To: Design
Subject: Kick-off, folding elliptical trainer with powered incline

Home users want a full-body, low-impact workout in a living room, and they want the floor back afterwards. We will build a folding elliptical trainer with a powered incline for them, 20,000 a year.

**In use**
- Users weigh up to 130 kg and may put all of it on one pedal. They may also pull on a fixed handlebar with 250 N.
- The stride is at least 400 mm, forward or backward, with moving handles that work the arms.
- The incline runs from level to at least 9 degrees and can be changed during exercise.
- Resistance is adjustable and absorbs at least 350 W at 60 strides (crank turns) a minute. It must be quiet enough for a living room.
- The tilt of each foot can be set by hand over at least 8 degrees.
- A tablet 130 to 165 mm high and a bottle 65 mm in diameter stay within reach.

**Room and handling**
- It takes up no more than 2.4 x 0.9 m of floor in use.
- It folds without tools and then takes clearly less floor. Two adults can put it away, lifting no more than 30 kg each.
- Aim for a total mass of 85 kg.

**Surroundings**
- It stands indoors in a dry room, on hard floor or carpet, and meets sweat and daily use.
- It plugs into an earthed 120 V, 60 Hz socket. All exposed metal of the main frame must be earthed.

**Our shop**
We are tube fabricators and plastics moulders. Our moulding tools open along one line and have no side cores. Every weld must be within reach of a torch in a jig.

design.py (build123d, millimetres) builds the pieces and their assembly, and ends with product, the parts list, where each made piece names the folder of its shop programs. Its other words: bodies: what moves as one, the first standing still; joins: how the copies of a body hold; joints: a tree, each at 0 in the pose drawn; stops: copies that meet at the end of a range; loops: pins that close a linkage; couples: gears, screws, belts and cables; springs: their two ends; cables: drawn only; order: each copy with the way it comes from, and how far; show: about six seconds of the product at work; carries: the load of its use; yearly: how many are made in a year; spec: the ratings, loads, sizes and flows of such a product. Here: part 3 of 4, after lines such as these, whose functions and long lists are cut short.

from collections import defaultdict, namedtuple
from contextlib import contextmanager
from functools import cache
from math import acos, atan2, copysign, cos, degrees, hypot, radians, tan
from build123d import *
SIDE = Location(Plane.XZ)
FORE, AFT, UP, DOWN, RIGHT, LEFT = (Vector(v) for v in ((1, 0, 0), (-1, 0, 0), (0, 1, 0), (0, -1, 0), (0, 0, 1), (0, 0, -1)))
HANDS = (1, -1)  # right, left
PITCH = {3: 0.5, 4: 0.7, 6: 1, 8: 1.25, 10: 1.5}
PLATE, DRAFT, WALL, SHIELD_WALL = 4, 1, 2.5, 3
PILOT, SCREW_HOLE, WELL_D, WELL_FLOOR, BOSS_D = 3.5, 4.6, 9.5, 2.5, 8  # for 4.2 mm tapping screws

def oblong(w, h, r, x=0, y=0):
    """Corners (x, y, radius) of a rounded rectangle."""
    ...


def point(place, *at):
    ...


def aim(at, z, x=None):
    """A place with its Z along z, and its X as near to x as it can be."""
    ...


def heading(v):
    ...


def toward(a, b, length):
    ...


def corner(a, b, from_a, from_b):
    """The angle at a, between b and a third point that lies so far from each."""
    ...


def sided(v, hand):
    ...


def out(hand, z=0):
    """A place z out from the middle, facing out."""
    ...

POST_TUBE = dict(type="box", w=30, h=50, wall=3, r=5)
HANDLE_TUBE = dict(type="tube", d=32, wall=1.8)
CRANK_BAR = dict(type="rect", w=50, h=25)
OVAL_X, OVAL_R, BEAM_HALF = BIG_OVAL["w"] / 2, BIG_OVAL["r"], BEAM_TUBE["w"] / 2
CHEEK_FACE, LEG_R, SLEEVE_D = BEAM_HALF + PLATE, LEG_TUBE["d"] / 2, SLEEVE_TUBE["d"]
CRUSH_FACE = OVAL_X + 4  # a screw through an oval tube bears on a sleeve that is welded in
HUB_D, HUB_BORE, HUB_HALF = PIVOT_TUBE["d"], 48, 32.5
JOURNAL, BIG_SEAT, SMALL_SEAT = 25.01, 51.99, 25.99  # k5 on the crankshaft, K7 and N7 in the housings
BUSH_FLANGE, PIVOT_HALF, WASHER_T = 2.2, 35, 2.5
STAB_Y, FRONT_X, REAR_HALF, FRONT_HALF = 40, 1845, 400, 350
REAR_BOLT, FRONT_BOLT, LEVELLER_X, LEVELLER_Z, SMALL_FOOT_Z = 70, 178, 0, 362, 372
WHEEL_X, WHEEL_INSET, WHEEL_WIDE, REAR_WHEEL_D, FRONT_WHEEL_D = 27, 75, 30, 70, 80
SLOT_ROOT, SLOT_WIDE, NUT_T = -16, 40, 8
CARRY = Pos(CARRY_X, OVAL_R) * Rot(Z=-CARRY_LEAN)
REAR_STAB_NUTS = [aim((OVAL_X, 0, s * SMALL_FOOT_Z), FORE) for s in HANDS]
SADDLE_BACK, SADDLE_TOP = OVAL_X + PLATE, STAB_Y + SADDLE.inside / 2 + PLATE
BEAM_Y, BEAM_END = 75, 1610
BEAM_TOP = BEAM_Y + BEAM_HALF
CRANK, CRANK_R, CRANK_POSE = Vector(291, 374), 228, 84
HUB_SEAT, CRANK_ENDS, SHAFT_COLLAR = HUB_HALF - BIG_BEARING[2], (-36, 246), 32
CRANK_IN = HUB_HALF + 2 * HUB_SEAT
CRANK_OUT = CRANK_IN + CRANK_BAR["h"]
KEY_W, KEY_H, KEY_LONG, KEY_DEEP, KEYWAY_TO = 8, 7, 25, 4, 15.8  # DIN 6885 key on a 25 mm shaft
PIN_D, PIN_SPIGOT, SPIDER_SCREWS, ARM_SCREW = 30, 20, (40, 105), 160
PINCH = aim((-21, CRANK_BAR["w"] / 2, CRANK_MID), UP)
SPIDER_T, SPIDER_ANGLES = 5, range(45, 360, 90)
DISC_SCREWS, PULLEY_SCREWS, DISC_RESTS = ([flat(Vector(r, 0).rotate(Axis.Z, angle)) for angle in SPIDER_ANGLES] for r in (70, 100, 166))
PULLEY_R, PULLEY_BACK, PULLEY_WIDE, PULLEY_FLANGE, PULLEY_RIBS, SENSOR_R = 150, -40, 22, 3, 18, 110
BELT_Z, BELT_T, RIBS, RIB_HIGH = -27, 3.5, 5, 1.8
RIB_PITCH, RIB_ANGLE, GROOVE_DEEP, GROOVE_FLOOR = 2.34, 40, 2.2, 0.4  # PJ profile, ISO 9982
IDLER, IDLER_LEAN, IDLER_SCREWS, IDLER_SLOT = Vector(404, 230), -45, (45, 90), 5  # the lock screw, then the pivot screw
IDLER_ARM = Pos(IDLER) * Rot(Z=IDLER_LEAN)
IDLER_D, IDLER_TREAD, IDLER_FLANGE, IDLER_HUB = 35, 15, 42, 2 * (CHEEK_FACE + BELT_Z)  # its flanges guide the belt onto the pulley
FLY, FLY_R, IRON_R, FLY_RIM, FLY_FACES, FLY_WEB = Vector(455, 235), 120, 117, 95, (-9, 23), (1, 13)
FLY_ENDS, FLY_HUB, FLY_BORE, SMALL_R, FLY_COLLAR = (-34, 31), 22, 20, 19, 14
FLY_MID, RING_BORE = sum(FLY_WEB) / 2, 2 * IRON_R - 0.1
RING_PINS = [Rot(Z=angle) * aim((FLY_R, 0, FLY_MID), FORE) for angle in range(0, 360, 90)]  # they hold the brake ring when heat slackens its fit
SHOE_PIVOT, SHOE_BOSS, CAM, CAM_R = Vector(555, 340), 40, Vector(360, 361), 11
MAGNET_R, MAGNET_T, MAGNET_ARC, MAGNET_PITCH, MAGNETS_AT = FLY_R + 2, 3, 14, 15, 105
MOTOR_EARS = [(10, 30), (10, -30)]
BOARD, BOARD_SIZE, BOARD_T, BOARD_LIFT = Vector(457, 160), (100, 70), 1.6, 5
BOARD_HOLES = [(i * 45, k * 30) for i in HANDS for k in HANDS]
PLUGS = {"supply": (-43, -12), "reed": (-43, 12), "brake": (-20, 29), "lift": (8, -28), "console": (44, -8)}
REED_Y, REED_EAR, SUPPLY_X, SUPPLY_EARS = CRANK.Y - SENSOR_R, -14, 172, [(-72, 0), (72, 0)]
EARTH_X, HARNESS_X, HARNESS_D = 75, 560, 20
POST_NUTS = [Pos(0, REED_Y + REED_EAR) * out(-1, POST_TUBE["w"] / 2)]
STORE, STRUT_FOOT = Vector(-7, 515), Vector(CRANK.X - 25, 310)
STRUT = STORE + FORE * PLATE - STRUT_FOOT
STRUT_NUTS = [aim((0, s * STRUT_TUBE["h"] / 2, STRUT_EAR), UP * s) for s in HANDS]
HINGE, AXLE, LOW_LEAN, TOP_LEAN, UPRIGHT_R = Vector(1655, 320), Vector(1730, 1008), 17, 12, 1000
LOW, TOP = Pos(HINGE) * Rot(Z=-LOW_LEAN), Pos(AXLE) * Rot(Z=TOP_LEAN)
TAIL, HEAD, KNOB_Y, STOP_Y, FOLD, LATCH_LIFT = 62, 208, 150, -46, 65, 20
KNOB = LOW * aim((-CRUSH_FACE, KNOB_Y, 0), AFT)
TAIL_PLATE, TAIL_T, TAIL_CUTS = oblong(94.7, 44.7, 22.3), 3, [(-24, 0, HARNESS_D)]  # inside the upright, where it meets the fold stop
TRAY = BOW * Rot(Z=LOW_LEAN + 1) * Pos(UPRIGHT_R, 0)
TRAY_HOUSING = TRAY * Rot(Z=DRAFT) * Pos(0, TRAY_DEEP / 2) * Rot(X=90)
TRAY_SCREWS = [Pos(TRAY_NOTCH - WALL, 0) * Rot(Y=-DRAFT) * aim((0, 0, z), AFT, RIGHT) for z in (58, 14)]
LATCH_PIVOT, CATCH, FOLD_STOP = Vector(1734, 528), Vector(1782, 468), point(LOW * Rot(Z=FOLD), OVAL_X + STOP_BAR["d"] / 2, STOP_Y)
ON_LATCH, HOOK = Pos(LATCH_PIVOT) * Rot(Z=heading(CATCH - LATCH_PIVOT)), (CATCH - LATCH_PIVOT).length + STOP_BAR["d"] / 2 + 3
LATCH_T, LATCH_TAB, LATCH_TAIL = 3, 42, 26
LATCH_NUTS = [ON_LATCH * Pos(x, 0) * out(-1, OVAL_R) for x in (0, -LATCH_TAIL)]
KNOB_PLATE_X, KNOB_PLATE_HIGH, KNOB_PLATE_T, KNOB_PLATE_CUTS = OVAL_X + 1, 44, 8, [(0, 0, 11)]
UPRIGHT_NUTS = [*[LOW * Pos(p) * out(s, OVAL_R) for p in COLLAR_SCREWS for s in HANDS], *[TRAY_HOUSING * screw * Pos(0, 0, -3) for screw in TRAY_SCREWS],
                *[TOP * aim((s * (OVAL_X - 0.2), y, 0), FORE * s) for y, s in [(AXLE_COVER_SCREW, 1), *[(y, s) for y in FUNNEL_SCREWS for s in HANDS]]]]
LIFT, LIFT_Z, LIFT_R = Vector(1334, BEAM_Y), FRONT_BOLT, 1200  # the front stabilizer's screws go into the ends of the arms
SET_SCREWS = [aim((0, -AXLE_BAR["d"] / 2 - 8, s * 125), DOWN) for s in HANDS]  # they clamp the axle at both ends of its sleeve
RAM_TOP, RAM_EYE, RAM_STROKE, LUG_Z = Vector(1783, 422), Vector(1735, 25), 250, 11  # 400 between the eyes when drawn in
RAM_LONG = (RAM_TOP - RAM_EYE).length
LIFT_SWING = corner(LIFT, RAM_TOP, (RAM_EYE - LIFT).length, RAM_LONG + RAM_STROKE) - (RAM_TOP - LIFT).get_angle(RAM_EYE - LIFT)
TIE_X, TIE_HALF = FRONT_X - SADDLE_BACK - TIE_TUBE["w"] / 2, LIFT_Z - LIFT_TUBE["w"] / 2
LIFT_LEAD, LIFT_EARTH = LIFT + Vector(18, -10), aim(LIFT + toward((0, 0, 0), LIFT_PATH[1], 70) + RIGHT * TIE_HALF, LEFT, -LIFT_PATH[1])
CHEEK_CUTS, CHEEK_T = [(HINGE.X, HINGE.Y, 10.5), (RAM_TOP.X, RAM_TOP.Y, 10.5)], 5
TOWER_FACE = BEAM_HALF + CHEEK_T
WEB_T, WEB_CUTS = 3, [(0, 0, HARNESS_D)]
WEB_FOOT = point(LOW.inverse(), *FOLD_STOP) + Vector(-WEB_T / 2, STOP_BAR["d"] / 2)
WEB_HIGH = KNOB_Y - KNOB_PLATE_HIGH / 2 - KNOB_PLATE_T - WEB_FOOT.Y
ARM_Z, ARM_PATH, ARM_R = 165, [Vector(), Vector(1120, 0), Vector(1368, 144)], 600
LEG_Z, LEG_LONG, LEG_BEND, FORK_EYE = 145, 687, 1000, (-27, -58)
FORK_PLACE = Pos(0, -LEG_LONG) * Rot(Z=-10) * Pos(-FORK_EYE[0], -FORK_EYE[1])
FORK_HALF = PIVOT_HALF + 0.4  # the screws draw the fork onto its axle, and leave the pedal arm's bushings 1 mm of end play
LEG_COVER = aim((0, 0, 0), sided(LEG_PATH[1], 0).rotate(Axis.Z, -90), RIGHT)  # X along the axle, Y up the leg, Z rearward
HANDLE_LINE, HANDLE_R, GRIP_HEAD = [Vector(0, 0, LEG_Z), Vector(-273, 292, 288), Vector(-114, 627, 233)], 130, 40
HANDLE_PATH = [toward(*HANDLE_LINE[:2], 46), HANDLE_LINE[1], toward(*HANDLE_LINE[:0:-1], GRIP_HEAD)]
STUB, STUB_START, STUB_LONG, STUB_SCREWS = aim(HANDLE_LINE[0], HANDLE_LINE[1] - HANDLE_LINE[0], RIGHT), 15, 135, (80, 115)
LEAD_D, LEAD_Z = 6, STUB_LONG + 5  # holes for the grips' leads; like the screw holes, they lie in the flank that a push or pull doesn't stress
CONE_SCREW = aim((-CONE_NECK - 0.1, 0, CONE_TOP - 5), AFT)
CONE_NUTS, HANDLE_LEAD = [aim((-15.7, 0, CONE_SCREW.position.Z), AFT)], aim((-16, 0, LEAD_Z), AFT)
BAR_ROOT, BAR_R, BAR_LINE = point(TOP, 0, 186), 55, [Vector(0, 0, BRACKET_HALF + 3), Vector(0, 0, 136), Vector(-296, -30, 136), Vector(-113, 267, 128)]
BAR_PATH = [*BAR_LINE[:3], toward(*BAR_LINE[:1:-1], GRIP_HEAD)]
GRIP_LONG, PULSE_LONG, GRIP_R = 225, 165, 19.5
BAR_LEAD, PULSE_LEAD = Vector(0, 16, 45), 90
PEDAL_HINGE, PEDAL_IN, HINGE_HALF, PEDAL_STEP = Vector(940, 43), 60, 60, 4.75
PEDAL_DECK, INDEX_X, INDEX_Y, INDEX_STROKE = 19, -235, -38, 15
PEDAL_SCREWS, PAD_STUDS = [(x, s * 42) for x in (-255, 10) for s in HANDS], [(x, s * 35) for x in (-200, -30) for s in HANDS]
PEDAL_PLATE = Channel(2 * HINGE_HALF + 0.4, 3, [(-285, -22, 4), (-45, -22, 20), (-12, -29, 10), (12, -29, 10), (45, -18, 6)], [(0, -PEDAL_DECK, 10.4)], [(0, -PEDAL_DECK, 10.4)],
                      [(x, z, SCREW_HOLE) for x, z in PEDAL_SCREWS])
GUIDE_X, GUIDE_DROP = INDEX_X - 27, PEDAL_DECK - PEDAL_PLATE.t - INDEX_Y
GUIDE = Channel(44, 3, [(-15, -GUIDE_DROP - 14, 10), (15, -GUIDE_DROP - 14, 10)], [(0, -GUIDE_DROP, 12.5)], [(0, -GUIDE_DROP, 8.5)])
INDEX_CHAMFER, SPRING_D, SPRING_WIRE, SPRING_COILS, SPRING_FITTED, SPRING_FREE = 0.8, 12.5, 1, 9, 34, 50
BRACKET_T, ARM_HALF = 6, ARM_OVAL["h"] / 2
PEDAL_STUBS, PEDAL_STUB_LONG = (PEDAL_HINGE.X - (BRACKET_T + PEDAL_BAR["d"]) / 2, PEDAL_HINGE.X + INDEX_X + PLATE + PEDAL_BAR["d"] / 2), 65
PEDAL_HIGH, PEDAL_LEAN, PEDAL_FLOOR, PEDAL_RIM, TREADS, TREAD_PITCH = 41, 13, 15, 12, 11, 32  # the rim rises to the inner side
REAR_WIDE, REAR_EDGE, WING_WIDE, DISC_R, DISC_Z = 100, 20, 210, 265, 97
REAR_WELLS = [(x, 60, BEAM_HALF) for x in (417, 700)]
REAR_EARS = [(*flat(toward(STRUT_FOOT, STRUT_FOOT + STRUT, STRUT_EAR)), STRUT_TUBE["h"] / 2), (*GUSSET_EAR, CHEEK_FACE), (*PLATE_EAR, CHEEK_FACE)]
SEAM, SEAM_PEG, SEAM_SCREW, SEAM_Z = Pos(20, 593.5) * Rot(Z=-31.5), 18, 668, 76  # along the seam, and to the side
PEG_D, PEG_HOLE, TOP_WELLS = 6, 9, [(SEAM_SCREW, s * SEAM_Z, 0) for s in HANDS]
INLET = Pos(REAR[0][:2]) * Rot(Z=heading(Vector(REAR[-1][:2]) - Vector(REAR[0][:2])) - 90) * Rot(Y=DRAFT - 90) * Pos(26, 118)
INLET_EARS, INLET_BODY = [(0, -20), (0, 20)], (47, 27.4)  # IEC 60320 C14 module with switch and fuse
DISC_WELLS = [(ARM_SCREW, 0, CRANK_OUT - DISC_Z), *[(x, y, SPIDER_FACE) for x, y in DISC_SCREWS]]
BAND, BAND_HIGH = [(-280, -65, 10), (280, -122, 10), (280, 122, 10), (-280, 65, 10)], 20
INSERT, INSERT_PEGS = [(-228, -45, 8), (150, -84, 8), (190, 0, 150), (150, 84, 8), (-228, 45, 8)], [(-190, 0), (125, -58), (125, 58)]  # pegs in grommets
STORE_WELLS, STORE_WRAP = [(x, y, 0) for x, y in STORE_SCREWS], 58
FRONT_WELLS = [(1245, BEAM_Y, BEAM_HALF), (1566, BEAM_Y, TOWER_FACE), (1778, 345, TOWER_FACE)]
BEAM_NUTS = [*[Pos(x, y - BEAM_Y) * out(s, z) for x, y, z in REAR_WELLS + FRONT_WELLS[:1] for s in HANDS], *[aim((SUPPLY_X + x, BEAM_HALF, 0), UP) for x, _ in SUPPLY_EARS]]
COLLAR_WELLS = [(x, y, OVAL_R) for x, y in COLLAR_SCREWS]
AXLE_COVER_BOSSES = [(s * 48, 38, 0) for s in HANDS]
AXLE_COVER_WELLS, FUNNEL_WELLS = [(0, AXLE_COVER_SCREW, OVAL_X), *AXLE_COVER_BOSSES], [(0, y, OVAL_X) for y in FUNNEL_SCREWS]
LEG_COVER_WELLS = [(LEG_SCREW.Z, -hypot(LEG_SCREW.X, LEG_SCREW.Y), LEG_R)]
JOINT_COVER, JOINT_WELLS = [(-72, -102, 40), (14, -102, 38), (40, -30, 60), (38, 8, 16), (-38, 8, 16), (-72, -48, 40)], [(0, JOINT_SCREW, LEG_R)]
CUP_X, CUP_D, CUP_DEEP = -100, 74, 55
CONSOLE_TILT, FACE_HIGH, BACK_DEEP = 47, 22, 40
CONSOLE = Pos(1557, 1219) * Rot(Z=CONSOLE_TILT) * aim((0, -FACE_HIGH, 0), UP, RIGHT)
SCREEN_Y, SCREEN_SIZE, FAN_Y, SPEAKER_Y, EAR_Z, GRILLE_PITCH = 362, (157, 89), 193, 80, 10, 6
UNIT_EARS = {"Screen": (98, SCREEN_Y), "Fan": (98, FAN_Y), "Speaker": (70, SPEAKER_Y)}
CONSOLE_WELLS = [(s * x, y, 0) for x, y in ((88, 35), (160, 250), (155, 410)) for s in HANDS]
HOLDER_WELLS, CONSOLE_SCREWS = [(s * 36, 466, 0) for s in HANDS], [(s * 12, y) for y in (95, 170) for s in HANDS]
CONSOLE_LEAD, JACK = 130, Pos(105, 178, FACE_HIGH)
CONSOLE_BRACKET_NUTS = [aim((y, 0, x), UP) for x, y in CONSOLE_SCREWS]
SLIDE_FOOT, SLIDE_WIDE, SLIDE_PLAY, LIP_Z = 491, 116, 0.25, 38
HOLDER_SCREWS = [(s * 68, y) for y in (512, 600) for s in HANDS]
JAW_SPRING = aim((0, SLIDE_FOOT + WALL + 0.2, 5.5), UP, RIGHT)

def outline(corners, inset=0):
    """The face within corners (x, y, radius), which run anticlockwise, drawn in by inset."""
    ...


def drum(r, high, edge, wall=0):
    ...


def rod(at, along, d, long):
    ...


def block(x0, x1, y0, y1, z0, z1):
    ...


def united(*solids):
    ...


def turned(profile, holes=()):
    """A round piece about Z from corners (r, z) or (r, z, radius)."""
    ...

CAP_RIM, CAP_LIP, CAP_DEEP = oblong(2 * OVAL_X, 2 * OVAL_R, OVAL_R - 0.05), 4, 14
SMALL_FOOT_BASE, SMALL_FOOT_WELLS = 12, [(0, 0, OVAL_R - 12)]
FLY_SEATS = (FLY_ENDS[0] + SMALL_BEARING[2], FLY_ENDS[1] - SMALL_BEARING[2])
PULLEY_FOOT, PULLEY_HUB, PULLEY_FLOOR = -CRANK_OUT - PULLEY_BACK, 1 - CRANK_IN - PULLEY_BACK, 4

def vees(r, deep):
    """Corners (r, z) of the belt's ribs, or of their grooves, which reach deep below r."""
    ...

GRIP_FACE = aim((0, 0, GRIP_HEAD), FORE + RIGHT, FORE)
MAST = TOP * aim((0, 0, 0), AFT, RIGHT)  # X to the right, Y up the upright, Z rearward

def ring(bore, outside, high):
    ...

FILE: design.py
def make_belt():
    wheels, runs = [(CRANK, PULLEY_R), (IDLER, -BELT_T - IDLER_D / 2), (FLY, SMALL_R - RIB_HIGH)], []
    for (a, ra), (b, rb) in zip(wheels, wheels[1:] + wheels[:1]):
        normal = (b - a).normalized().rotate(Axis.Z, -degrees(acos((ra - rb) / (b - a).length)))
        runs.append(Edge.make_line(a + normal * ra, b + normal * rb))
    path = Wire(runs + [Edge.make_tangent_arc(a @ 1, a % 1, b @ 0) for a, b in zip(runs, runs[1:] + runs[:1])])
    left, right = (BELT_Z + side * RIBS * RIB_PITCH / 2 for side in (-1, 1))
    with BuildPart() as belt:
        with BuildSketch(Plane(runs[0] @ 0, (runs[0] % 0).cross(RIGHT), -(runs[0] % 0))):
            Polygon((BELT_T, left), (BELT_T, right), (RIB_HIGH, right), *vees(RIB_HIGH, RIB_HIGH)[::-1], (RIB_HIGH, left), align=None)
        sweep(path=path)
    return belt.part


def grommet(hole, bore, wall):
    r, inner = hole / 2, bore / 2
    return turned([(inner, -wall - 1.5), (r - 0.5, -wall - 1.5), (r + 0.8, -wall), (r, -wall), (r, 0), (r + 2, 0), (r + 2, 1.5), (inner, 1.5)])


def rivet_nut(d, long):  # without the bulge that setting raises behind the wall
    return ring(d, 1.5 * d, -long)

def sector(r, t, z0, z1, angle):
    with BuildPart() as piece:
        with BuildSketch(Plane.XZ.rotated((0, 0, -angle / 2))):
            add(outline(oblong(t, z1 - z0, 0, r + t / 2, (z0 + z1) / 2)))
        revolve(axis=Axis.Z, revolution_arc=angle)
    return piece.part


def unit(ears, *solids):
    """A bought unit with screw ears 2 thick on Z = 0."""
    with BuildPart() as body:
        add(solids)
        with BuildSketch():
            for x, y in ears:
                SlotCenterPoint((x / 2, y / 2), (x, y), 12)
            with Locations(*ears):
                Circle(SCREW_HOLE / 2, mode=Mode.SUBTRACT)
        extrude(amount=2)
    return body.part


def console_unit(name, *solids):
    return unit([(s * UNIT_EARS[name][0], 0) for s in HANDS], *solids)


def make_brake_motor():
    return unit(MOTOR_EARS, block(-22, 48, -21, 21, 0, 24)) - rod((0, 0, 0), RIGHT, 6.1, 12)


def make_brake_cam():
    return united(rod((0, 0, -5), RIGHT, 6, 16.9), rod((0, 0, -10), RIGHT, 31, 5), rod((0, -CAM_R, -36), RIGHT, 6, 26))


def make_lift_motor():
    with BuildPart() as motor:
        add([rod((0, 0, 0.3 - BEAM_HALF), RIGHT, 24, 2 * BEAM_HALF - 0.6), block(-10, 10, -25, -6, -14, 14), block(-17, 55, -72, -25, -24, 24),
             rod((36, -72, 0), DOWN, 38, 110), rod((0, -72, 0), DOWN, 34, RAM_LONG - 104)])
        add([rod((0, 0, -40), RIGHT, 10.15, 80), rod((0, -30, 0), DOWN, 25.15, RAM_LONG)], mode=Mode.SUBTRACT)
    return motor.part


def make_lift_ram():
    with BuildPart() as ram:
        add([rod((0, -30, 0), DOWN, 25, RAM_LONG - 56), block(-10, 10, -RAM_LONG, 26 - RAM_LONG, -7, 7), rod((0, -RAM_LONG, 0.3 - LUG_Z), RIGHT, 24, 2 * LUG_Z - 0.6)])
        add(rod((0, -RAM_LONG, -20), RIGHT, 10.15, 40), mode=Mode.SUBTRACT)
    return ram.part

def make_power_inlet():
    with BuildPart() as inlet:
        add(unit(INLET_EARS, block(-26, 26, -15.5, 15.5, 0, 2), Pos(0, 0, -12.5) * Box(*INLET_BODY, 25, mode=Mode.PRIVATE), block(9, 21, -10, 10, 2, 6)))
        add(block(-16, 4, -12, 12, -14, 2), mode=Mode.SUBTRACT)
        add([block(x - 2, x + 2, y - 1, y + 1, -14, -1) for x, y in ((-8, -7), (-8, 7), (-4, 0))])
    return inlet.part


def make_thumb_keys():
    with BuildPart() as keys:
        with BuildSketch():
            Ellipse(21, 14)
        extrude(amount=1)
        with Locations((-9, 0), (9, 0)):
            add(drum(8, 3, 1.5))
    return keys.part


# Where each copy stands, in the order of assembly
places, bodies, joins, steps = defaultdict(list), defaultdict(list, frame=[]), [], [[]]


def world(v):
    return [round(c, 4) for c in point(SIDE, *v)]


def way_in(place, way, travel):
    """The move by which a piece comes, or the moves if way is a list; in the piece's own axes."""
    if isinstance(way, list):
        return {"path": [world(point(place, *move) - place.position) for move in way]}
    return {"from": world(point(place, *way) - place.position), "travel": travel}

def fit(piece, body, place=Pos(), way=RIGHT, travel=60, step=None, **joined):
    """Puts the next copy of a piece on a body and returns its name. With way None it comes with the copy before it."""
    places[piece].append(SIDE * place)
    name = f"{piece}-{len(places[piece])}"
    bodies[body].append(name)
    joins.extend([name, other, how] for how, others in joined.items() for other in others)
    if way is None:
        steps[-1][-1]["put"].append(name)
    else:
        steps[-1].append({"put": [name], **way_in(place, way, travel), **(step or {})})
    return name


@contextmanager
def aside(name, place=Pos(), way=RIGHT, travel=100):
    """What is fitted within is built aside, and then comes as one."""
    steps.append([])
    yield
    steps[0].append({"group": name, "steps": steps.pop()})
    steps[-1].append({"put": ["@" + name], **way_in(place, way, travel)})


def screws(body, place, wells, hand=1, kind="Frame screw"):
    return [fit(kind, body, place * Pos(x, y) * out(hand, seat + WELL_FLOOR), travel=20) for x, y, seat in wells]


def rivet_nuts(body, place, seats, wall, kind="Rivet nut", travel=15):
    for seat in seats:
        fit(kind, body, place * seat, travel=travel, crimp=[wall])


def bushings(body, place, hub):
    return [fit("Bushing", body, place * out(s, HUB_HALF + BUSH_FLANGE) * Rot(X=180), LEFT, 20, press=[hub]) for s in HANDS]


def bearing(size, place, inner_body, outer_body, travel=20, shaft=(), seat=()):
    inner = fit(f"{size} inner ring", inner_body, place, travel=travel, press=shaft)
    return inner, fit(f"{size} outer ring", outer_body, place, None, press=seat)


def axle_end(body, place, cap=False):  # these screws, like all in the drive and the pivots that have no lock nut, carry a locking patch
    washer = fit("Axle washer", body, place, travel=20)
    fit("Axle screw", body, place * Pos(0, 0, WASHER_T), travel=25)
    if cap:
        fit("Hub cap", body, place, travel=20, press=[washer])


def earth_lug(body, stud):
    for k, piece in enumerate(("Earth washer", "Earth lug", "Earth nut"), 1):
        fit(piece, body, stud * Pos(0, 0, 0.8 * k), travel=15)


def saddle(body, stab, pitch, **joined):
    name = fit("Saddle", body, stab * aim((-SADDLE_BACK, 0, 0), UP, LEFT), DOWN, **joined)
    for s in HANDS:
        fit("Weld nut", body, stab * aim((-SADDLE_BACK, 0, s * pitch), AFT, RIGHT), travel=15, weld=[name])
    return name


def stabilizer_set(end, body, stab, half, pitch):
    rear, wheels = end == "Rear", []
    with aside(f"{end.lower()} stabilizer", stab, FORE, 120):
        tube = fit(f"{end} stabilizer", body, stab)
        slots, bolts = [stab * out(s, half - WHEEL_INSET) for s in HANDS], [stab * aim((CRUSH_FACE, 0, s * pitch), FORE) for s in HANDS]
        for bolt in bolts:
            fit("Crush sleeve", body, bolt, travel=110, weld=[tube])
        for k, slot in enumerate(slots):
            with aside(f"{end.lower()} inner cheek {k + 1}", slot, [RIGHT * 12, FORE * 70]):
                cheek = fit("Wheel cheek", body, slot * Pos(0, 0, -SLOT_WIDE / 2), weld=[tube])
                fit("Weld nut", body, slot * Pos(WHEEL_X, 0) * out(-1, SLOT_WIDE / 2), travel=15, weld=[cheek])
            fit("Wheel cheek", body, slot * Pos(0, 0, SLOT_WIDE / 2 - PLATE), FORE, 70, weld=[tube])
        for s in HANDS * rear:
            fit("Weld nut", body, stab * aim((LEVELLER_X, -OVAL_R, s * LEVELLER_Z), DOWN, RIGHT), travel=15, weld=[tube])
        if not rear:
            fit("Lifting handle", body, stab * CARRY, UP, 40, weld=[tube])
        rivet_nuts(body, stab, REAR_STAB_NUTS * rear, tube)
        for k, slot in enumerate(slots):
            wheels.append(f"{end.lower()} wheel {k + 1}")
            with aside(wheels[-1], slot, FORE, 70):
                fit(f"{end} wheel", wheels[-1], slot * Pos(WHEEL_X, 0))
                fit("Wheel sleeve", body, slot * Pos(WHEEL_X, 0))
            fit("Wheel bolt", body, slot * Pos(WHEEL_X, 0, SLOT_WIDE / 2), travel=110)
            hinge(wheels[-1], body, point(slot, WHEEL_X, 0))
        for s in HANDS:
            if rear:
                leveller = stab * aim((LEVELLER_X, -STAB_Y, s * LEVELLER_Z), DOWN)
                fit("Levelling foot", f"{SIDES[-s].lower()} foot", leveller, travel=40)
                screw_joint(f"{SIDES[-s].lower()} foot", leveller, 19 * 360)
                foot = stab * aim((OVAL_X - OVAL_R + SMALL_FOOT_BASE, 0, s * SMALL_FOOT_Z), FORE, RIGHT)
                fit("Small storage foot", body, foot, travel=30)
                screws(body, foot, SMALL_FOOT_WELLS)
            fit("End cap", body, stab * out(s, half + CAP_LIP) * Rot(X=180), LEFT, 30, press=[tube])
    for bolt in bolts:
        fit("Stabilizer screw", body, bolt, travel=125)


joints, loops, stops, springs, cables = [], [], [], [], []


def cable(d, colour, *runs):
    """A cable through runs of (body, place, points in that place)."""
    spots = [(body, point(place, *at)) for body, place, points in runs for at in points]
    ways = [(b[1] - a[1]).normalized() for a, b in zip(spots, spots[1:])]
    cables.append({"d": d, "finish": f"{colour} rubber",
                   "through": [[body, world(at), world((a + b).normalized())] for (body, at), a, b in zip(spots, ways[:1] + ways, ways + ways[-1:])]})


def in_tube(path, radius, start, end, hand):
    """Points on the centre line of a bent tube, between two fractions of its length."""
    line = Wire(FilletPolyline(*path, radius=radius).edges())
    return [sided(line @ (start + (end - start) * k / 14), hand) for k in range(15)]


def on_frame(*points):
    return "frame", Pos(), points


def plug(name, x=0, y=0):
    return "frame", Pos(BOARD + Vector(PLUGS[name]) + (x, y, CHEEK_FACE + BOARD_LIFT + BOARD_T)), [(0, 0, 0), (0, 0, 14)]


OVER_UPRIGHT = [(0, 20, -50), (0, 42, -44.5), (0, 70, -49)]


def to_console(*points):
    return "upright", CONSOLE, [*points, (0, CONSOLE_LEAD, -BACK_DEEP - 10), (0, CONSOLE_LEAD + 3, 8 - BACK_DEEP), (0, 250, -28), (0, SCREEN_Y - 40, -6), (0, SCREEN_Y - 40, EAR_Z - 2)]


def hinge(name, on, at, **more):
    joints.append({"name": name, "type": "hinge", "on": on, "moves": name, "at": world(at), "axis": world(RIGHT), **more})


def screw_joint(name, place, angle):
    """An M10 stud that unscrews from the frame along the Z of its place."""
    joints.append({"name": name, "type": "screw", "on": "frame", "moves": name, "at": world(place.position), "axis": world(point(place, 0, 0, 1) - place.position),
                   "pitch": PITCH[10], "range": [0, angle], "comes_out": True})


def loop(first, second, at, **more):
    loops.append({"between": [first, second], "at": world(at), "axis": world(RIGHT), **more})


REAR_STAB, FRONT_STAB = Pos(0, STAB_Y) * Rot(Y=180), Pos(FRONT_X, STAB_Y)
SIDES = {1: "Right", -1: "Left"}

# The main frame is MIG welded in a jig
beam = fit("Beam", "frame", Pos(0, BEAM_Y))
rear_saddle = saddle("frame", REAR_STAB, REAR_BOLT, weld=[beam])
for s in HANDS:
    fit("Gusset", "frame", Pos(0, 0, s * (BEAM_HALF + 2) - 2), [RIGHT * s * 8, UP * 100], weld=[beam, rear_saddle])
post_foot = fit("Post foot", "frame", aim((CRANK.X, BEAM_TOP, 0), UP, FORE), weld=[beam])
post = fit("Post", "frame", Pos(CRANK.X, 0), UP, weld=[post_foot])
crank_hub = fit("Hub", "frame", Pos(CRANK), UP, weld=[post])
ON_STRUT = aim(STRUT_FOOT, STRUT, UP)
strut = fit("Strut", "frame", ON_STRUT, weld=[post])
fit("Storage plate", "frame", aim(STORE, FORE, RIGHT), LEFT, weld=[strut])
fit("Motor plate", "frame", Pos(0, 0, BEAM_HALF), weld=[beam])
with aside("idler plate", way=LEFT, travel=60):
    idler_plate = fit("Idler plate", "frame", Pos(0, 0, -CHEEK_FACE), weld=[beam])
    for x in IDLER_SCREWS:
        fit("Weld nut", "frame", IDLER_ARM * Pos(x, 0, -BEAM_HALF), travel=15, weld=[idler_plate])
fit("Lift sleeve", "frame", Pos(LIFT), travel=200, weld=[beam])
cheeks, CHEEK_EARTH = [], aim((1684, 175, BEAM_HALF), LEFT, UP)
for s in HANDS:
    cheeks.append(fit("Cheek", "frame", Pos(0, 0, s * (BEAM_HALF + CHEEK_T / 2) - CHEEK_T / 2), RIGHT * s, weld=[beam]))
    if s > 0:  # before the left cheek shuts it in
        fit("Earth stud", "frame", CHEEK_EARTH, travel=15, weld=cheeks)
cradle = fit("Cradle", "frame", LOW * aim((0, KNOB_Y - KNOB_PLATE_HIGH / 2, 0), DOWN, LEFT), DOWN, weld=cheeks)
knob_plate = fit("Knob plate", "frame", LOW * aim((KNOB_PLATE_X, KNOB_Y, 0), FORE, RIGHT), LEFT, weld=cheeks)
fit("Weld nut", "frame", LOW * aim((KNOB_PLATE_X + KNOB_PLATE_T, KNOB_Y, 0), FORE, RIGHT), travel=80, weld=[knob_plate])
fold_stop, _ = (fit("Stop rod", "frame", Pos(at), FORE, 80, weld=cheeks) for at in (FOLD_STOP, CATCH))
BEAM_MOUTH = aim((BEAM_END, BEAM_Y, 0), FORE, RIGHT)
fit("Tower web", "frame", LOW * aim(WEB_FOOT + UP * WEB_HIGH / 2, FORE, RIGHT), travel=80, weld=[*cheeks, cradle, fold_stop])
mouth_web = fit("Tower web", "frame", BEAM_MOUTH, travel=220, weld=[*cheeks, beam])
EARTH, BEAM_EARTH = aim((EARTH_X, BEAM_TOP, 0), UP, AFT), aim((1400, BEAM_TOP, 0), UP, AFT)
for stud in (EARTH, BEAM_EARTH):
    fit("Earth stud", "frame", stud, travel=15, weld=[beam])
rivet_nuts("frame", Pos(0, BEAM_Y), BEAM_NUTS, beam, travel=140)
rivet_nuts("frame", Pos(CRANK.X, 0), POST_NUTS, post)
rivet_nuts("frame", ON_STRUT, STRUT_NUTS, strut)
fit("Harness grommet", "frame", aim((HARNESS_X, BEAM_TOP, 0), UP), travel=15, snap=[beam])
fit("Harness grommet", "frame", BEAM_MOUTH * Pos(0, 0, WEB_T), travel=15, snap=[mouth_web])
stabilizer_set("Rear", "frame", REAR_STAB, REAR_HALF, REAR_BOLT)

# Flywheel, brake and electrics
with aside("flywheel", way=[FORE * 10, Vector(200, 60)]):
    flywheel = fit("Flywheel", "flywheel", Pos(FLY))
    brake_ring = fit("Brake ring", "flywheel", Pos(FLY), press=[flywheel])
    for pin in RING_PINS:
        fit("Ring pin", "flywheel", Pos(FLY) * pin * Pos(0, 0, -0.5), travel=15, press=[flywheel, brake_ring])
    fit("Flywheel axle", "frame", Pos(FLY), travel=80)
    for s, seat in zip(HANDS, FLY_SEATS[::-1]):
        bearing("Small", Pos(FLY) * out(s, abs(seat)), "frame", "flywheel", seat=[flywheel])
for s in HANDS:
    fit("Flywheel screw", "frame", Pos(FLY) * out(s, CHEEK_FACE), travel=20)
on_arm = IDLER_ARM * Pos(0, 0, -CHEEK_FACE)
with aside("idler", way=LEFT, travel=70):
    fit("Idler arm", "frame", on_arm * Pos(0, 0, -PLATE))
    idler = bearing("Idler", on_arm, "frame", "idler")[1]
    fit("Idler bolt", "frame", on_arm * Pos(0, 0, IDLER_HUB), travel=45)
    fit("Lock nut", "frame", on_arm * out(-1, PLATE), travel=20)
for x in IDLER_SCREWS:
    fit("Idler washer", "frame", on_arm * Pos(x, 0) * out(-1, PLATE), travel=20)
    fit("Axle screw", "frame", on_arm * Pos(x, 0) * out(-1, PLATE + 2), travel=25)
with aside("brake shoe", way=UP, travel=100):
    shoe, on_yoke = fit("Brake shoe", "shoe", Pos(FLY + RIGHT * FLY_MID)), Pos(FLY + RIGHT * FLY_MID) * Rot(Z=MAGNETS_AT)
    yoke = fit("Brake yoke", "shoe", on_yoke, travel=40, glue=[shoe])
    for k in range(4):  # north and south poles face the ring in turn
        fit("Brake magnet", "shoe", on_yoke * Rot(Z=(k - 1.5) * MAGNET_PITCH), AFT, 40, glue=[yoke])
fit("Shoe pivot", "frame", Pos(SHOE_PIVOT + RIGHT * BEAM_HALF) * Rot(X=180))
fit("M6 lock nut", "frame", Pos(SHOE_PIVOT + RIGHT * CHEEK_FACE), travel=15)
brake_motor = fit("Brake motor", "frame", Pos(CAM.X, CAM.Y, CHEEK_FACE), travel=45)
cam = fit("Brake cam", "cam", Pos(CAM.X, CAM.Y, CHEEK_FACE), None)
REED, SUPPLY = aim((CRANK.X, REED_Y, -POST_TUBE["w"] / 2), LEFT, AFT), aim((SUPPLY_X, BEAM_TOP, 0), UP, FORE)
fit("Reed switch", "frame", REED, travel=20)
fit("Power supply", "frame", SUPPLY, [RIGHT * 10, FORE * 12, UP * 160])
for kind, unit_place, ears in (("Short screw", Pos(CAM.X, CAM.Y, CHEEK_FACE), MOTOR_EARS), ("Frame screw", REED, [(0, REED_EAR)]), ("Frame screw", SUPPLY, SUPPLY_EARS)):
    for x, y in ears:
        fit(kind, "frame", unit_place * Pos(x, y, 2), travel=140)
for stud in (EARTH, BEAM_EARTH):
    earth_lug("frame", stud)
for x, y in BOARD_HOLES:
    fit("Board spacer", "frame", Pos(BOARD.X + x, BOARD.Y + y, CHEEK_FACE), travel=15)
fit("Control board", "frame", Pos(BOARD.X, BOARD.Y, CHEEK_FACE + BOARD_LIFT), travel=20)
for x, y in BOARD_HOLES:
    fit("Board screw", "frame", Pos(BOARD.X + x, BOARD.Y + y, CHEEK_FACE + BOARD_LIFT + BOARD_T), travel=20)

# Crank: the arms are keyed opposite each other; the end screws draw them home, and then the pinch bolts are tightened
CRANKS = {s: Pos(CRANK) * Rot(Z=CRANK_POSE) * Rot(Y=90 - 90 * s) for s in HANDS}
shaft = fit("Crankshaft", "crank", CRANKS[1], travel=130)
for s, crank in CRANKS.items():
    bearing("Big", crank * Pos(0, 0, HUB_SEAT), "crank", "frame", 80, [shaft], [crank_hub])
    fit("Crank spacer", "crank", crank * Pos(0, 0, HUB_HALF), travel=65)
    fit("Key", "crank", crank * Pos(0, JOURNAL / 2 - KEY_DEEP, CRANK_IN), UP, 20)
    with aside(f"{SIDES[s].lower()} crank", crank):
        crank_arm, pinch = fit("Crank arm", "crank", crank * Pos(0, 0, CRANK_IN), clamp=[shaft]), crank * Pos(0, 0, CRANK_IN) * PINCH
        fit("Crank pin", "crank", crank * Pos(CRANK_R, 0, CRANK_OUT), travel=30, weld=[crank_arm])
        fit("Pinch bolt", "crank", pinch, travel=70)
        fit("Lock nut", "crank", pinch * out(-1, CRANK_BAR["w"]), travel=20)
        fit("Spider", "crank", crank * Pos(0, 0, CRANK_OUT), travel=20)
        for x in SPIDER_SCREWS:
            fit("Button screw", "crank", crank * Pos(x, 0, CRANK_OUT + SPIDER_T), travel=25)
        if s < 0:
            on_pulley = crank * Pos(0, 0, -PULLEY_BACK) * Rot(X=180)
            pulley = fit("Pulley", "crank", on_pulley)
            for x, y in PULLEY_SCREWS:
                fit("Pulley washer", "crank", on_pulley * Pos(x, y, PULLEY_FOOT + PULLEY_FLOOR))
                fit("Pulley screw", "crank", on_pulley * Pos(x, y, PULLEY_FOOT + PULLEY_FLOOR + 1.6), travel=70)
            for k in HANDS:
                fit("Sensor magnet", "crank", on_pulley * Pos(0, k * SENSOR_R, 3), travel=20, glue=[pulley])
    axle_end("crank", crank * Pos(0, 0, CRANK_OUT))
belt = fit("Belt", "frame", step={"in_place": "wound"})  # it is hung round the flywheel before that goes in, and tensioned here

# Upright, its latch and knob, and the lift motor
with aside("upright", LOW, UP, 330):
    upright = fit("Upright", "upright", Pos(HINGE))
    hinge_hub = fit("Pivot tube", "upright", Pos(HINGE), travel=70, weld=[upright])
    fit("Cross axle", "upright", Pos(AXLE), travel=220, weld=[upright])
    knob_sleeve = fit("Crush sleeve", "upright", KNOB, travel=110, weld=[upright])
    on_tail, on_bracket = LOW * aim((0, STOP_Y + TAIL_T / 2, 0), DOWN, FORE), CONSOLE * aim((0, 0, -BACK_DEEP), FORE, UP)
    tail_plate = fit("Tail plate", "upright", on_tail, travel=30, weld=[upright])
    TAIL_EARTH = on_tail * Pos(24, 0, TAIL_T) * Rot(Z=180)
    fit("Earth stud", "upright", TAIL_EARTH, travel=15, weld=[tail_plate])
    bracket = fit("Console bracket", "upright", on_bracket, UP, 120, weld=[upright])
    bars = {s: fit(f"{side} handlebar", "upright", Pos(BAR_ROOT), RIGHT * s, weld=[bracket]) for s, side in SIDES.items()}
    rivet_nuts("upright", Pos(), UPRIGHT_NUTS, upright)
    rivet_nuts("upright", Pos(), LATCH_NUTS, upright, "Latch nut")
    rivet_nuts("upright", on_bracket, CONSOLE_BRACKET_NUTS, bracket)
    fit("Harness grommet", "upright", on_tail * Pos(*TAIL_CUTS[0][:2], TAIL_T), travel=30, snap=[tail_plate])
    earth_lug("upright", TAIL_EARTH)
    fit("Harness grommet", "upright", on_bracket * aim((CONSOLE_LEAD, 0, 0), UP), travel=15, snap=[bracket])
    for s, bar in bars.items():
        fit("Lead grommet", "upright", aim(BAR_ROOT + sided(BAR_LEAD, s), UP), travel=10, snap=[bar])
    bushings("upright", Pos(HINGE), hinge_hub)
    fit("Short axle", "frame", Pos(HINGE), travel=80)
    for s, side in SIDES.items():
        fit(f"{side} upright cover", "upright", LOW, RIGHT * s)
        screws("upright", LOW, COLLAR_WELLS, s)
for s in HANDS:
    fit("Axle screw", "frame", Pos(HINGE) * out(s, TOWER_FACE), travel=25)
earth_lug("frame", CHEEK_EARTH)
latch = fit("Latch", "latch", ON_LATCH * Pos(0, 0, -OVAL_R - 0.5 - LATCH_T), [UP * 55, LEFT * 80])
_, latch_stop = (fit("Latch screw", "upright", seat, travel=20) for seat in LATCH_NUTS)
knob = fit("Knob", "knob", KNOB, travel=140)

RAM = Pos(RAM_TOP) * Rot(Z=heading(RAM_EYE - RAM_TOP) + 90)
lift_motor, ram = fit("Lift motor", "lift motor", RAM, FORE, 120), fit("Lift ram", "ram", RAM, None)
fit("Motor bolt", "frame", Pos(RAM_TOP) * out(1, TOWER_FACE), travel=110)
fit("Lock nut", "frame", Pos(RAM_TOP) * out(-1, TOWER_FACE), travel=20)

# Housings
with aside("right shield", travel=420):
    shields = {1: fit("Right shield", "frame")}
    fit("Power inlet", "frame", INLET, travel=40)
    for x, y in INLET_EARS:
        fit("Frame screw", "frame", INLET * Pos(x, y, 2), travel=15)
        fit("Inlet nut", "frame", INLET * Pos(x, y, -SHIELD_WALL) * Rot(X=180), travel=15)
shields[-1] = fit("Left shield", "frame", Pos(), LEFT, 420)

for s, side in SIDES.items():
    screws("frame", Pos(), REAR_WELLS + REAR_EARS, s)
    fit(f"{side} front shield", "frame", Pos(), RIGHT * s, 160)
    screws("frame", Pos(), FRONT_WELLS, s)
top_grommets = []
for s, shield in shields.items():
    fit("Rivet nut", "frame", SEAM * aim((SEAM_SCREW, 0, s * SEAM_Z), UP), travel=15, crimp=[shield])
    top_grommets.append(fit("Peg grommet", "frame", SEAM * aim((SEAM_PEG, -0.1, s * SEAM_Z), UP), travel=10, snap=[shield]))
fit("Top shield", "frame", SEAM * Rot(X=-90), travel=300, press=top_grommets)
screws("frame", SEAM * Rot(X=-90), TOP_WELLS)
fit("Storage foot", "frame", aim(STORE, AFT, RIGHT), travel=80)
screws("frame", aim(STORE, AFT, RIGHT), STORE_WELLS)
for crank in CRANKS.values():
    on_disc = crank * Pos(0, 0, DISC_Z)
    disc = fit("Disc", "crank", on_disc, travel=120)
    screws("crank", on_disc, DISC_WELLS, kind="Deep screw")
    grommets = [fit("Peg grommet", "crank", on_disc * Pos(x, y, BAND_HIGH), travel=10, snap=[disc]) for x, y in INSERT_PEGS]
    fit("Disc insert", "crank", on_disc * Pos(0, 0, BAND_HIGH), travel=20, press=grommets)

# Lift frame and front stabilizer
with aside("lift frame", way=DOWN, travel=120):
    lift_saddle = saddle("lift frame", FRONT_STAB, FRONT_BOLT)
    lift_tie, lift_hubs = fit("Lift tie", "lift frame", Pos(TIE_X, STAB_Y), AFT, weld=[lift_saddle]), {}
    for s in HANDS:
        fit("Lug", "lift frame", Pos(RAM_EYE.X, RAM_EYE.Y, s * (LUG_Z + 2) - 2), AFT, weld=[lift_tie])
        lift_arm = fit("Lift arm", "lift frame", Pos(LIFT.X, LIFT.Y, s * LIFT_Z), AFT, weld=[lift_saddle, lift_tie])
        if s > 0:
            fit("Earth stud", "lift frame", LIFT_EARTH, travel=15, weld=[lift_arm])
        lift_hubs[s] = fit("Pivot tube", "lift frame", Pos(LIFT.X, LIFT.Y, s * LIFT_Z), AFT, weld=[lift_arm])
    for s, hub in lift_hubs.items():
        bushings("lift frame", Pos(LIFT.X, LIFT.Y, s * LIFT_Z), hub)
fit("Lift axle", "frame", Pos(LIFT), travel=440)
for screw in SET_SCREWS:
    fit("Set screw", "frame", Pos(LIFT) * screw, travel=15)
for s in HANDS:
    axle_end("frame", Pos(LIFT) * out(s, LIFT_Z + PIVOT_HALF), cap=True)
earth_lug("lift frame", LIFT_EARTH)
fit("Ram bolt", "lift frame", Pos(RAM_EYE) * out(1, LUG_Z + PLATE), [RIGHT * 46, DOWN * 60])
fit("Lock nut", "lift frame", Pos(RAM_EYE) * out(-1, LUG_Z + PLATE), [RIGHT * 16, UP * 60])
stabilizer_set("Front", "lift frame", FRONT_STAB, FRONT_HALF, FRONT_BOLT)


def pedal_set(side, pedal, arm_body, index_plate):
    body, pin_body = f"{side} pedal", f"{side} pin"
    deck, pin_place = pedal * Pos(0, PEDAL_DECK) * Rot(X=-90), pedal * Pos(GUIDE_X - GUIDE.inside / 2 - GUIDE.t, INDEX_Y) * Rot(Y=90)
    with aside(body, pedal, [AFT * 15, UP * 100]):
        pedal_plate = fit("Pedal plate", body, pedal * Pos(0, PEDAL_DECK))
        guide = fit("Pin guide", body, pedal * Pos(GUIDE_X, PEDAL_DECK - PEDAL_PLATE.t) * Rot(Y=90), DOWN, weld=[pedal_plate])
        tray = fit(f"{side.title()} pedal", body, deck)
        for x, y in PEDAL_SCREWS:
            fit("Cover screw", body, deck * Pos(x, y) * out(-1, PEDAL_PLATE.t), travel=20)
        fit("Pedal pad", body, deck * Pos(0, 0, PEDAL_FLOOR), snap=[tray])
        spring = fit("Index spring", body, pin_place * Pos(0, 0, GUIDE.t), DOWN, 30)
        pin = fit("Index pin", pin_body, pin_place, travel=70)
        washer, *_ = [fit(piece, pin_body, pin_place * Rot(Y=180) * Pos(0, 0, z), travel=30)
                      for piece, z in (("Handle washer", 0), ("Pedal handle", 1.6), ("Handle washer", 4.6), ("M6 lock nut", 6.2))]
    s = 1 if side == "right" else -1
    fit("Pedal bolt", body, pedal * out(-s, PEDAL_PLATE.inside / 2 + PEDAL_PLATE.t), travel=145)
    fit("Lock nut", body, pedal * out(s, PEDAL_PLATE.inside / 2 + PEDAL_PLATE.t), travel=25)
    hinge(body, arm_body, pedal.position, range=[-2 * PEDAL_STEP, 0], after={pin_body: INDEX_STROKE}, holds_by=[pin, index_plate])
    joints.append({"name": pin_body, "type": "slide", "on": body, "moves": pin_body, "at": world(pin_place.position),
                   "axis": world(point(pin_place, 0, 0, -1) - pin_place.position), "range": [0, INDEX_STROKE]})
    stops.extend([{"joint": pin_body, "at": 0, "between": [washer, guide]}, {"joint": pin_body, "at": INDEX_STROKE, "between": [pin, guide]}])
    springs.append({"copy": spring, "from": [body, world(point(pin_place, 0, 0, GUIDE.t))], "to": [pin_body, world(point(pin_place, 0, 0, GUIDE.t + SPRING_FITTED))]})


def grip_place(base, line, hand):
    top, elbow = sided(line[-1], hand), sided(line[-2], hand)
    return base * aim(toward(top, elbow, GRIP_HEAD), top - elbow, AFT)


# Stride linkage: the front eye lies where the circles of pedal arm and leg meet
for s, Side in SIDES.items():
    side, pin = Side.lower(), point(CRANKS[s], CRANK_R, 0)
    arm_body, leg_body, span, chord = f"{side} arm", f"{side} leg", AXLE - pin, ARM_PATH[2]
    arm = Pos(pin) * Rot(Z=heading(span) - corner(pin, AXLE, chord.length, LEG_LONG) - heading(chord))
    eye = point(arm, *chord)
    leg, arm = Pos(AXLE) * Rot(Z=heading(eye - AXLE) + 90), arm * Pos(0, 0, s * ARM_Z)
    fork, stub = leg * FORK_PLACE * Pos(0, 0, s * ARM_Z), leg * aim(sided(HANDLE_LINE[0], s), sided(HANDLE_LINE[1] - HANDLE_LINE[0], s), RIGHT * s)
    pedal = arm * Pos(PEDAL_HINGE + LEFT * s * PEDAL_IN)
    with aside(f"{side} linkage", way=RIGHT * s, travel=260):
        leg_tube = fit(f"{Side} leg", leg_body, leg)
        leg_hub = fit("Leg hub", leg_body, leg * Pos(0, 0, s * LEG_Z), UP, weld=[leg_tube])
        fit("Fork", leg_body, fork, DOWN, weld=[leg_tube])
        fit("Handle stub", leg_body, stub, weld=[leg_hub])
        bushings(leg_body, leg * Pos(0, 0, s * LEG_Z), leg_hub)
        with aside(arm_body, way=DOWN):
            arm_tube = fit("Pedal arm", arm_body, arm)
            rear_hub, front_hub = fit("Hub", arm_body, arm, AFT, weld=[arm_tube]), fit("Pivot tube", arm_body, arm * Pos(chord), (chord - ARM_PATH[1]).normalized(), weld=[arm_tube])
            hinge_bracket, index_plate = (fit(piece, arm_body, arm * Pos(PEDAL_HINGE.X + x, 0) * Rot(Y=-90 * s) * Pos(0, 0, -t / 2), AFT, weld=[arm_tube])
                                          for piece, x, t in (("Hinge bracket", 0, BRACKET_T), ("Index plate", INDEX_X + PLATE / 2, PLATE)))
            for x, beside in zip(PEDAL_STUBS, (hinge_bracket, index_plate)):
                fit("Pedal stub", arm_body, arm * Pos(x, 0) * out(-s, -ARM_HALF), LEFT, 70, weld=[arm_tube, beside])
            fit("Hinge tube", arm_body, pedal, UP, weld=[hinge_bracket])
            for k in HANDS:
                bearing("Big", arm * out(k, HUB_SEAT), "crank", arm_body, seat=[rear_hub])
                if k > 0:
                    fit("Crank spacer", "crank", arm * Pos(0, 0, -HUB_SEAT), LEFT)
            bushings(arm_body, arm * Pos(chord), front_hub)
            fit("Fork axle", leg_body, arm * Pos(chord), travel=80)
            pedal_set(side, pedal, arm_body, index_plate)
        for k in HANDS:
            fit("Axle screw", leg_body, arm * Pos(chord) * out(k, FORK_HALF + PLATE), travel=25)
        fit("Joint cover right", leg_body, fork)
        fit("Joint cover left", leg_body, fork, LEFT)
        screws(leg_body, fork, JOINT_WELLS, -1, "Long screw")
    axle_end("crank", arm * out(s, HUB_HALF), cap=True)
    axle_end("upright", Pos(AXLE) * out(s, LEG_Z + PIVOT_HALF))
    fit(f"{Side} leg cover rear", leg_body, leg * LEG_COVER, travel=90)
    fit(f"{Side} leg cover front", leg_body, leg * LEG_COVER, LEFT)
    screws(leg_body, leg * LEG_COVER, [(s * x, y, z) for x, y, z in LEG_COVER_WELLS], -1, "Long screw")
    with aside(f"{side} handle", stub):
        handle_arm, top = fit(f"{Side} handle arm", leg_body, leg), grip_place(leg, HANDLE_LINE, s)
        rivet_nuts(leg_body, stub, CONE_NUTS, handle_arm)
        cone = fit("Handle cone", leg_body, stub, LEFT, 125)
        cone_up = {"aside": {cone: world(point(stub, 0, 0, 115) - stub.position)}}
        fit("Lead grommet", leg_body, stub * HANDLE_LEAD, travel=10, step=cone_up, snap=[handle_arm])
        handle_grip = fit("Grip", leg_body, top, travel=GRIP_LONG + 5, press=[handle_arm])
        fit("Thumb keys", leg_body, top * GRIP_FACE, travel=20, glue=[handle_grip])
    for z in STUB_SCREWS:
        fit("Button screw", leg_body, stub * aim((HANDLE_TUBE["d"] / 2, 0, z), FORE), travel=25, step=cone_up)
    fit("Deep screw", leg_body, stub * CONE_SCREW, travel=20)
    cable(2.5, "black", (leg_body, top, [(0, 0, GRIP_HEAD)]), (leg_body, leg, in_tube(HANDLE_PATH, HANDLE_R, 0.95, 0.22, s)),
          (leg_body, stub, [(0, 0, LEAD_Z + 12), (-10, 0, LEAD_Z), (-18, 0, LEAD_Z), (-20.5, 0, LEAD_Z - 6), (-19, 0, LEAD_Z - 20), (-17, 0, 44), (-17, 0, 37)]),
          ("upright", TOP, [(-36, 20, s * 112), (-28, 8, s * 60), (-20, 12, s * 34), (-15, 45, s * 27.7), (-15, 90, s * 29), (-45, 150, s * 28)]), to_console(*OVER_UPRIGHT))
    hinge(arm_body, "crank", arm.position)
    hinge(leg_body, "upright", AXLE + RIGHT * s * LEG_Z)
    loop(arm_body, leg_body, eye + RIGHT * s * ARM_Z)

# Console, covers, tray and pulse grips
fit("Tray housing", "upright", TRAY_HOUSING, AFT)
for screw in TRAY_SCREWS:
    fit("Frame screw", "upright", TRAY_HOUSING * screw, [RIGHT * 15, AFT * 80])
fit("Tray", "upright", TRAY_HOUSING * Rot(X=180), [Vector(-6, 0, 57), AFT * 80])
fit("Cover screw", "upright", TRAY_HOUSING * Pos(CUP_X, 0, CUP_DEEP - WALL) * Rot(X=180), travel=20)
for cover in ("Axle cover", "Console cover"):
    fit(f"{cover} rear", "upright", MAST, travel=400)
    fit(f"{cover} front", "upright", MAST, LEFT, 110)
screws("upright", MAST, AXLE_COVER_BOSSES, -1, "Cover screw")
screws("upright", MAST, AXLE_COVER_WELLS[:1] + FUNNEL_WELLS, -1)
screws("upright", MAST, FUNNEL_WELLS)
fit("Console back", "upright", CONSOLE, [RIGHT * 5, UP * 400])
for x, y in CONSOLE_SCREWS:
    fit("Frame screw", "upright", CONSOLE * Pos(x, y, SHIELD_WALL - BACK_DEEP), travel=20)
with aside("console face", CONSOLE, [RIGHT * 40, UP * 520]):
    fit("Console face", "upright", CONSOLE)
    for name, (x, y) in UNIT_EARS.items():
        fit(name, "upright", CONSOLE * Pos(0, y, EAR_Z - 2), LEFT)
        for s in HANDS:
            fit("Cover screw", "upright", CONSOLE * Pos(s * x, y, EAR_Z - 2) * Rot(X=180), travel=20)
    fit("Audio socket", "upright", CONSOLE * JACK, LEFT, 40)
    fit("Socket nut", "upright", CONSOLE * JACK * Pos(0, 0, SHIELD_WALL), travel=15)
screws("upright", CONSOLE, CONSOLE_WELLS, -1, "Cover screw")
with aside("tablet holder", CONSOLE, travel=60):
    holder = fit("Tablet holder", "upright", CONSOLE)
    jaw = fit("Tablet jaw", "jaw", CONSOLE * Pos(0, 0, SLIDE_PLAY), UP, 130)
    jaw_spring = fit("Jaw spring", "upright", CONSOLE * JAW_SPRING, AFT, 30)
    holder_back = fit("Holder back", "upright", CONSOLE, LEFT, 30)
    for x, y in HOLDER_SCREWS:
        fit("Cover screw", "upright", CONSOLE * Pos(x, y) * out(-1, SHIELD_WALL), travel=20)
screws("upright", CONSOLE, HOLDER_WELLS, 1, "Cover screw")
for s, bar in bars.items():
    top = grip_place(Pos(BAR_ROOT), BAR_LINE, s)
    with aside(f"{SIDES[s].lower()} pulse grip", top, travel=400):
        pulse_grip = fit("Pulse grip", "upright", top, press=[bar])
        for turn in (0, 180):
            fit("Pulse contact", "upright", top * Rot(Z=turn), FORE, 15, glue=[pulse_grip])
            cable(1.5, "black", ("upright", top * Rot(Z=turn), [(GRIP_R, 0, -PULSE_LEAD), (8, 0, -PULSE_LEAD), (0, 0, -PULSE_LEAD - 22)]),
                  ("upright", Pos(BAR_ROOT), [*in_tube(BAR_PATH, BAR_R, 0.76, 0.07, s), sided(BAR_LEAD + DOWN * 8, s), sided(BAR_LEAD + UP * 6, s)]),
                  to_console((s * 40, 70, -70), (s * 36, 15, -60), *OVER_UPRIGHT))

# Wiring
for colour, y in (("black", -7), ("white", 7), ("green", 0)):
    cable(2.5, colour, ("frame", INLET, [(-2 * y / 7 - 4, y, -25), (-6, y, -40)]), ("frame", SUPPLY, [(-80, y - 22, 18), (-64, y - 22, 18)]))
cable(2.5, "green", ("frame", INLET, [(-12, 0, -25), (-14, -3, -38)]), on_frame((EARTH_X - 22, BEAM_TOP + 8), (EARTH_X - 14, BEAM_TOP + 4)))
# Flexible earth leads across the pivots of the upright and the lift frame
cable(2.5, "green", ("frame", CHEEK_EARTH, [(14, 0, 4), (23, 0, 7)]), ("upright", TAIL_EARTH, [(24, 0, 17), (21, 0, 7), (14, 0, 4)]))

cable(2.5, "green", ("frame", BEAM_EARTH, [(14, 0, 4), (24, 0, 7)]), on_frame((1368, 122, 30), (1362, 95, 52), (1357, 65, 60), LIFT_LEAD + RIGHT * 78, LIFT_LEAD + RIGHT * 105, (1358, 62, 127)),
      ("lift frame", LIFT_EARTH, [(22, 0, 8), (14, 0, 4)]))
for colour, k in (("red", 1), ("black", -1)):
    cable(2.5, colour, plug("supply", y=2 * k), on_frame((380, 140 + 2 * k, 56), (300, 125 + 2 * k, 36)), ("frame", SUPPLY, [(80, -34, 15 + 2 * k), (64, -34, 15 + 2 * k)]))
    cable(1.5, colour, plug("reed", y=1.25 * k), on_frame((360, 172 + k, 52), (325, 190 + k, 10), (323, 250, k)), ("frame", REED, [(-29, k, 3), (-14, k, 3)]))
    for x, run in ((50, [(240, -8), (FAN_Y + 22, -6)]), (10, [(240, -22), (160, -22), (SPEAKER_Y + 65, -4), (SPEAKER_Y + 55, -2)])):
        cable(1.5, colour, ("upright", CONSOLE, [(x + k, y, z) for y, z in [(SCREEN_Y - 40, EAR_Z - 2), (SCREEN_Y - 50, -10), *run]]))
cable(3, "grey", ("upright", CONSOLE, [(75, SCREEN_Y - 40, EAR_Z - 2), (80, SCREEN_Y - 50, -8), (105, 200, -10)]), ("upright", CONSOLE * JACK, [(0, 0, -24), (0, 0, -14)]))
cable(4, "grey", plug("brake"), on_frame((432, 250, 52), (430, 335, 52), (CAM.X + 48, CAM.Y, 52)))

for name, z in (("lift", 3.5), ("console", -3.5)):
    in_beam = on_frame((525, 135, 54), (HARNESS_X - 6, 135, 14 + z), (HARNESS_X, BEAM_TOP + 5, z), (HARNESS_X, BEAM_TOP - 8, z), (HARNESS_X + 30, 90, z), (LIFT.X, 99, z),
                       (BEAM_END - 20, BEAM_Y, z), (BEAM_END + 15, BEAM_Y, z))
    if name == "lift":
        cable(6, "black", plug(name), in_beam, on_frame((1660, 110, 24), (1745, 150, 26)), ("lift motor", RAM, [(36, -217, 8), (36, -182, 0)]))
    else:
        cable(6, "grey", plug(name), in_beam, on_frame((1650, 130, -20), (1630, 190, -20)), ("upright", LOW, [(-24, -TAIL), (-24, STOP_Y + 8), (-39, 0), (-10, KNOB_Y, 15)]),
              ("upright", TRAY, [(0, -150, 10), (5, 0, 10)]), ("upright", TOP, [(-10, -100), (-30, 0), (0, HEAD - 20)]), to_console())

hinge("crank", "frame", CRANK, after={"upright": 0})
hinge("flywheel", "frame", FLY)
hinge("idler", "frame", IDLER + RIGHT * BELT_Z)
hinge("cam", "frame", CAM + RIGHT * CHEEK_FACE, holds_by=[cam, brake_motor])
hinge("shoe", "frame", SHOE_PIVOT + RIGHT * FLY_MID)
loop("shoe", "cam", CAM + DOWN * CAM_R + RIGHT * FLY_MID, type="slot", along=world(FORE))
KNOB_OUT = 12 * 360
# The upright folds with the cranks near upright; the latch is lifted only for the first degrees, and shuts itself on the way up
hinge("upright", "frame", HINGE, range=[0, FOLD], after={"knob": KNOB_OUT, "latch": LATCH_LIFT, "crank": 0}, holds_by=[knob, knob_sleeve])
hinge("latch", "upright", LATCH_PIVOT + LEFT * OVAL_R, range=[0, LATCH_LIFT], holds_by="hand")
screw_joint("knob", KNOB, KNOB_OUT)
# In use the front stabilizer stays on the floor and the main frame tilts up by about 10 degrees; here the main frame stands still
hinge("lift frame", "frame", LIFT, range=[-LIFT_SWING, 0], holds_by=[ram, lift_motor])
hinge("lift motor", "frame", RAM_TOP)
joints.append({"name": "ram", "type": "slide", "on": "lift motor", "moves": "ram", "at": world(point(RAM, 0, -RAM_LONG / 2)), "axis": world((RAM_EYE - RAM_TOP).normalized()),
               "range": [0, RAM_STROKE], "holds_by": [ram, lift_motor]})
loop("ram", "lift frame", RAM_EYE)
stops += [{"joint": "upright", "at": 0, "between": [upright, cradle]}, {"joint": "upright", "at": FOLD, "between": [upright, fold_stop]},
          *[{"joint": "latch", "at": at, "between": [latch, latch_stop]} for at in (0, LATCH_LIFT)]]
on_spring = CONSOLE * JAW_SPRING
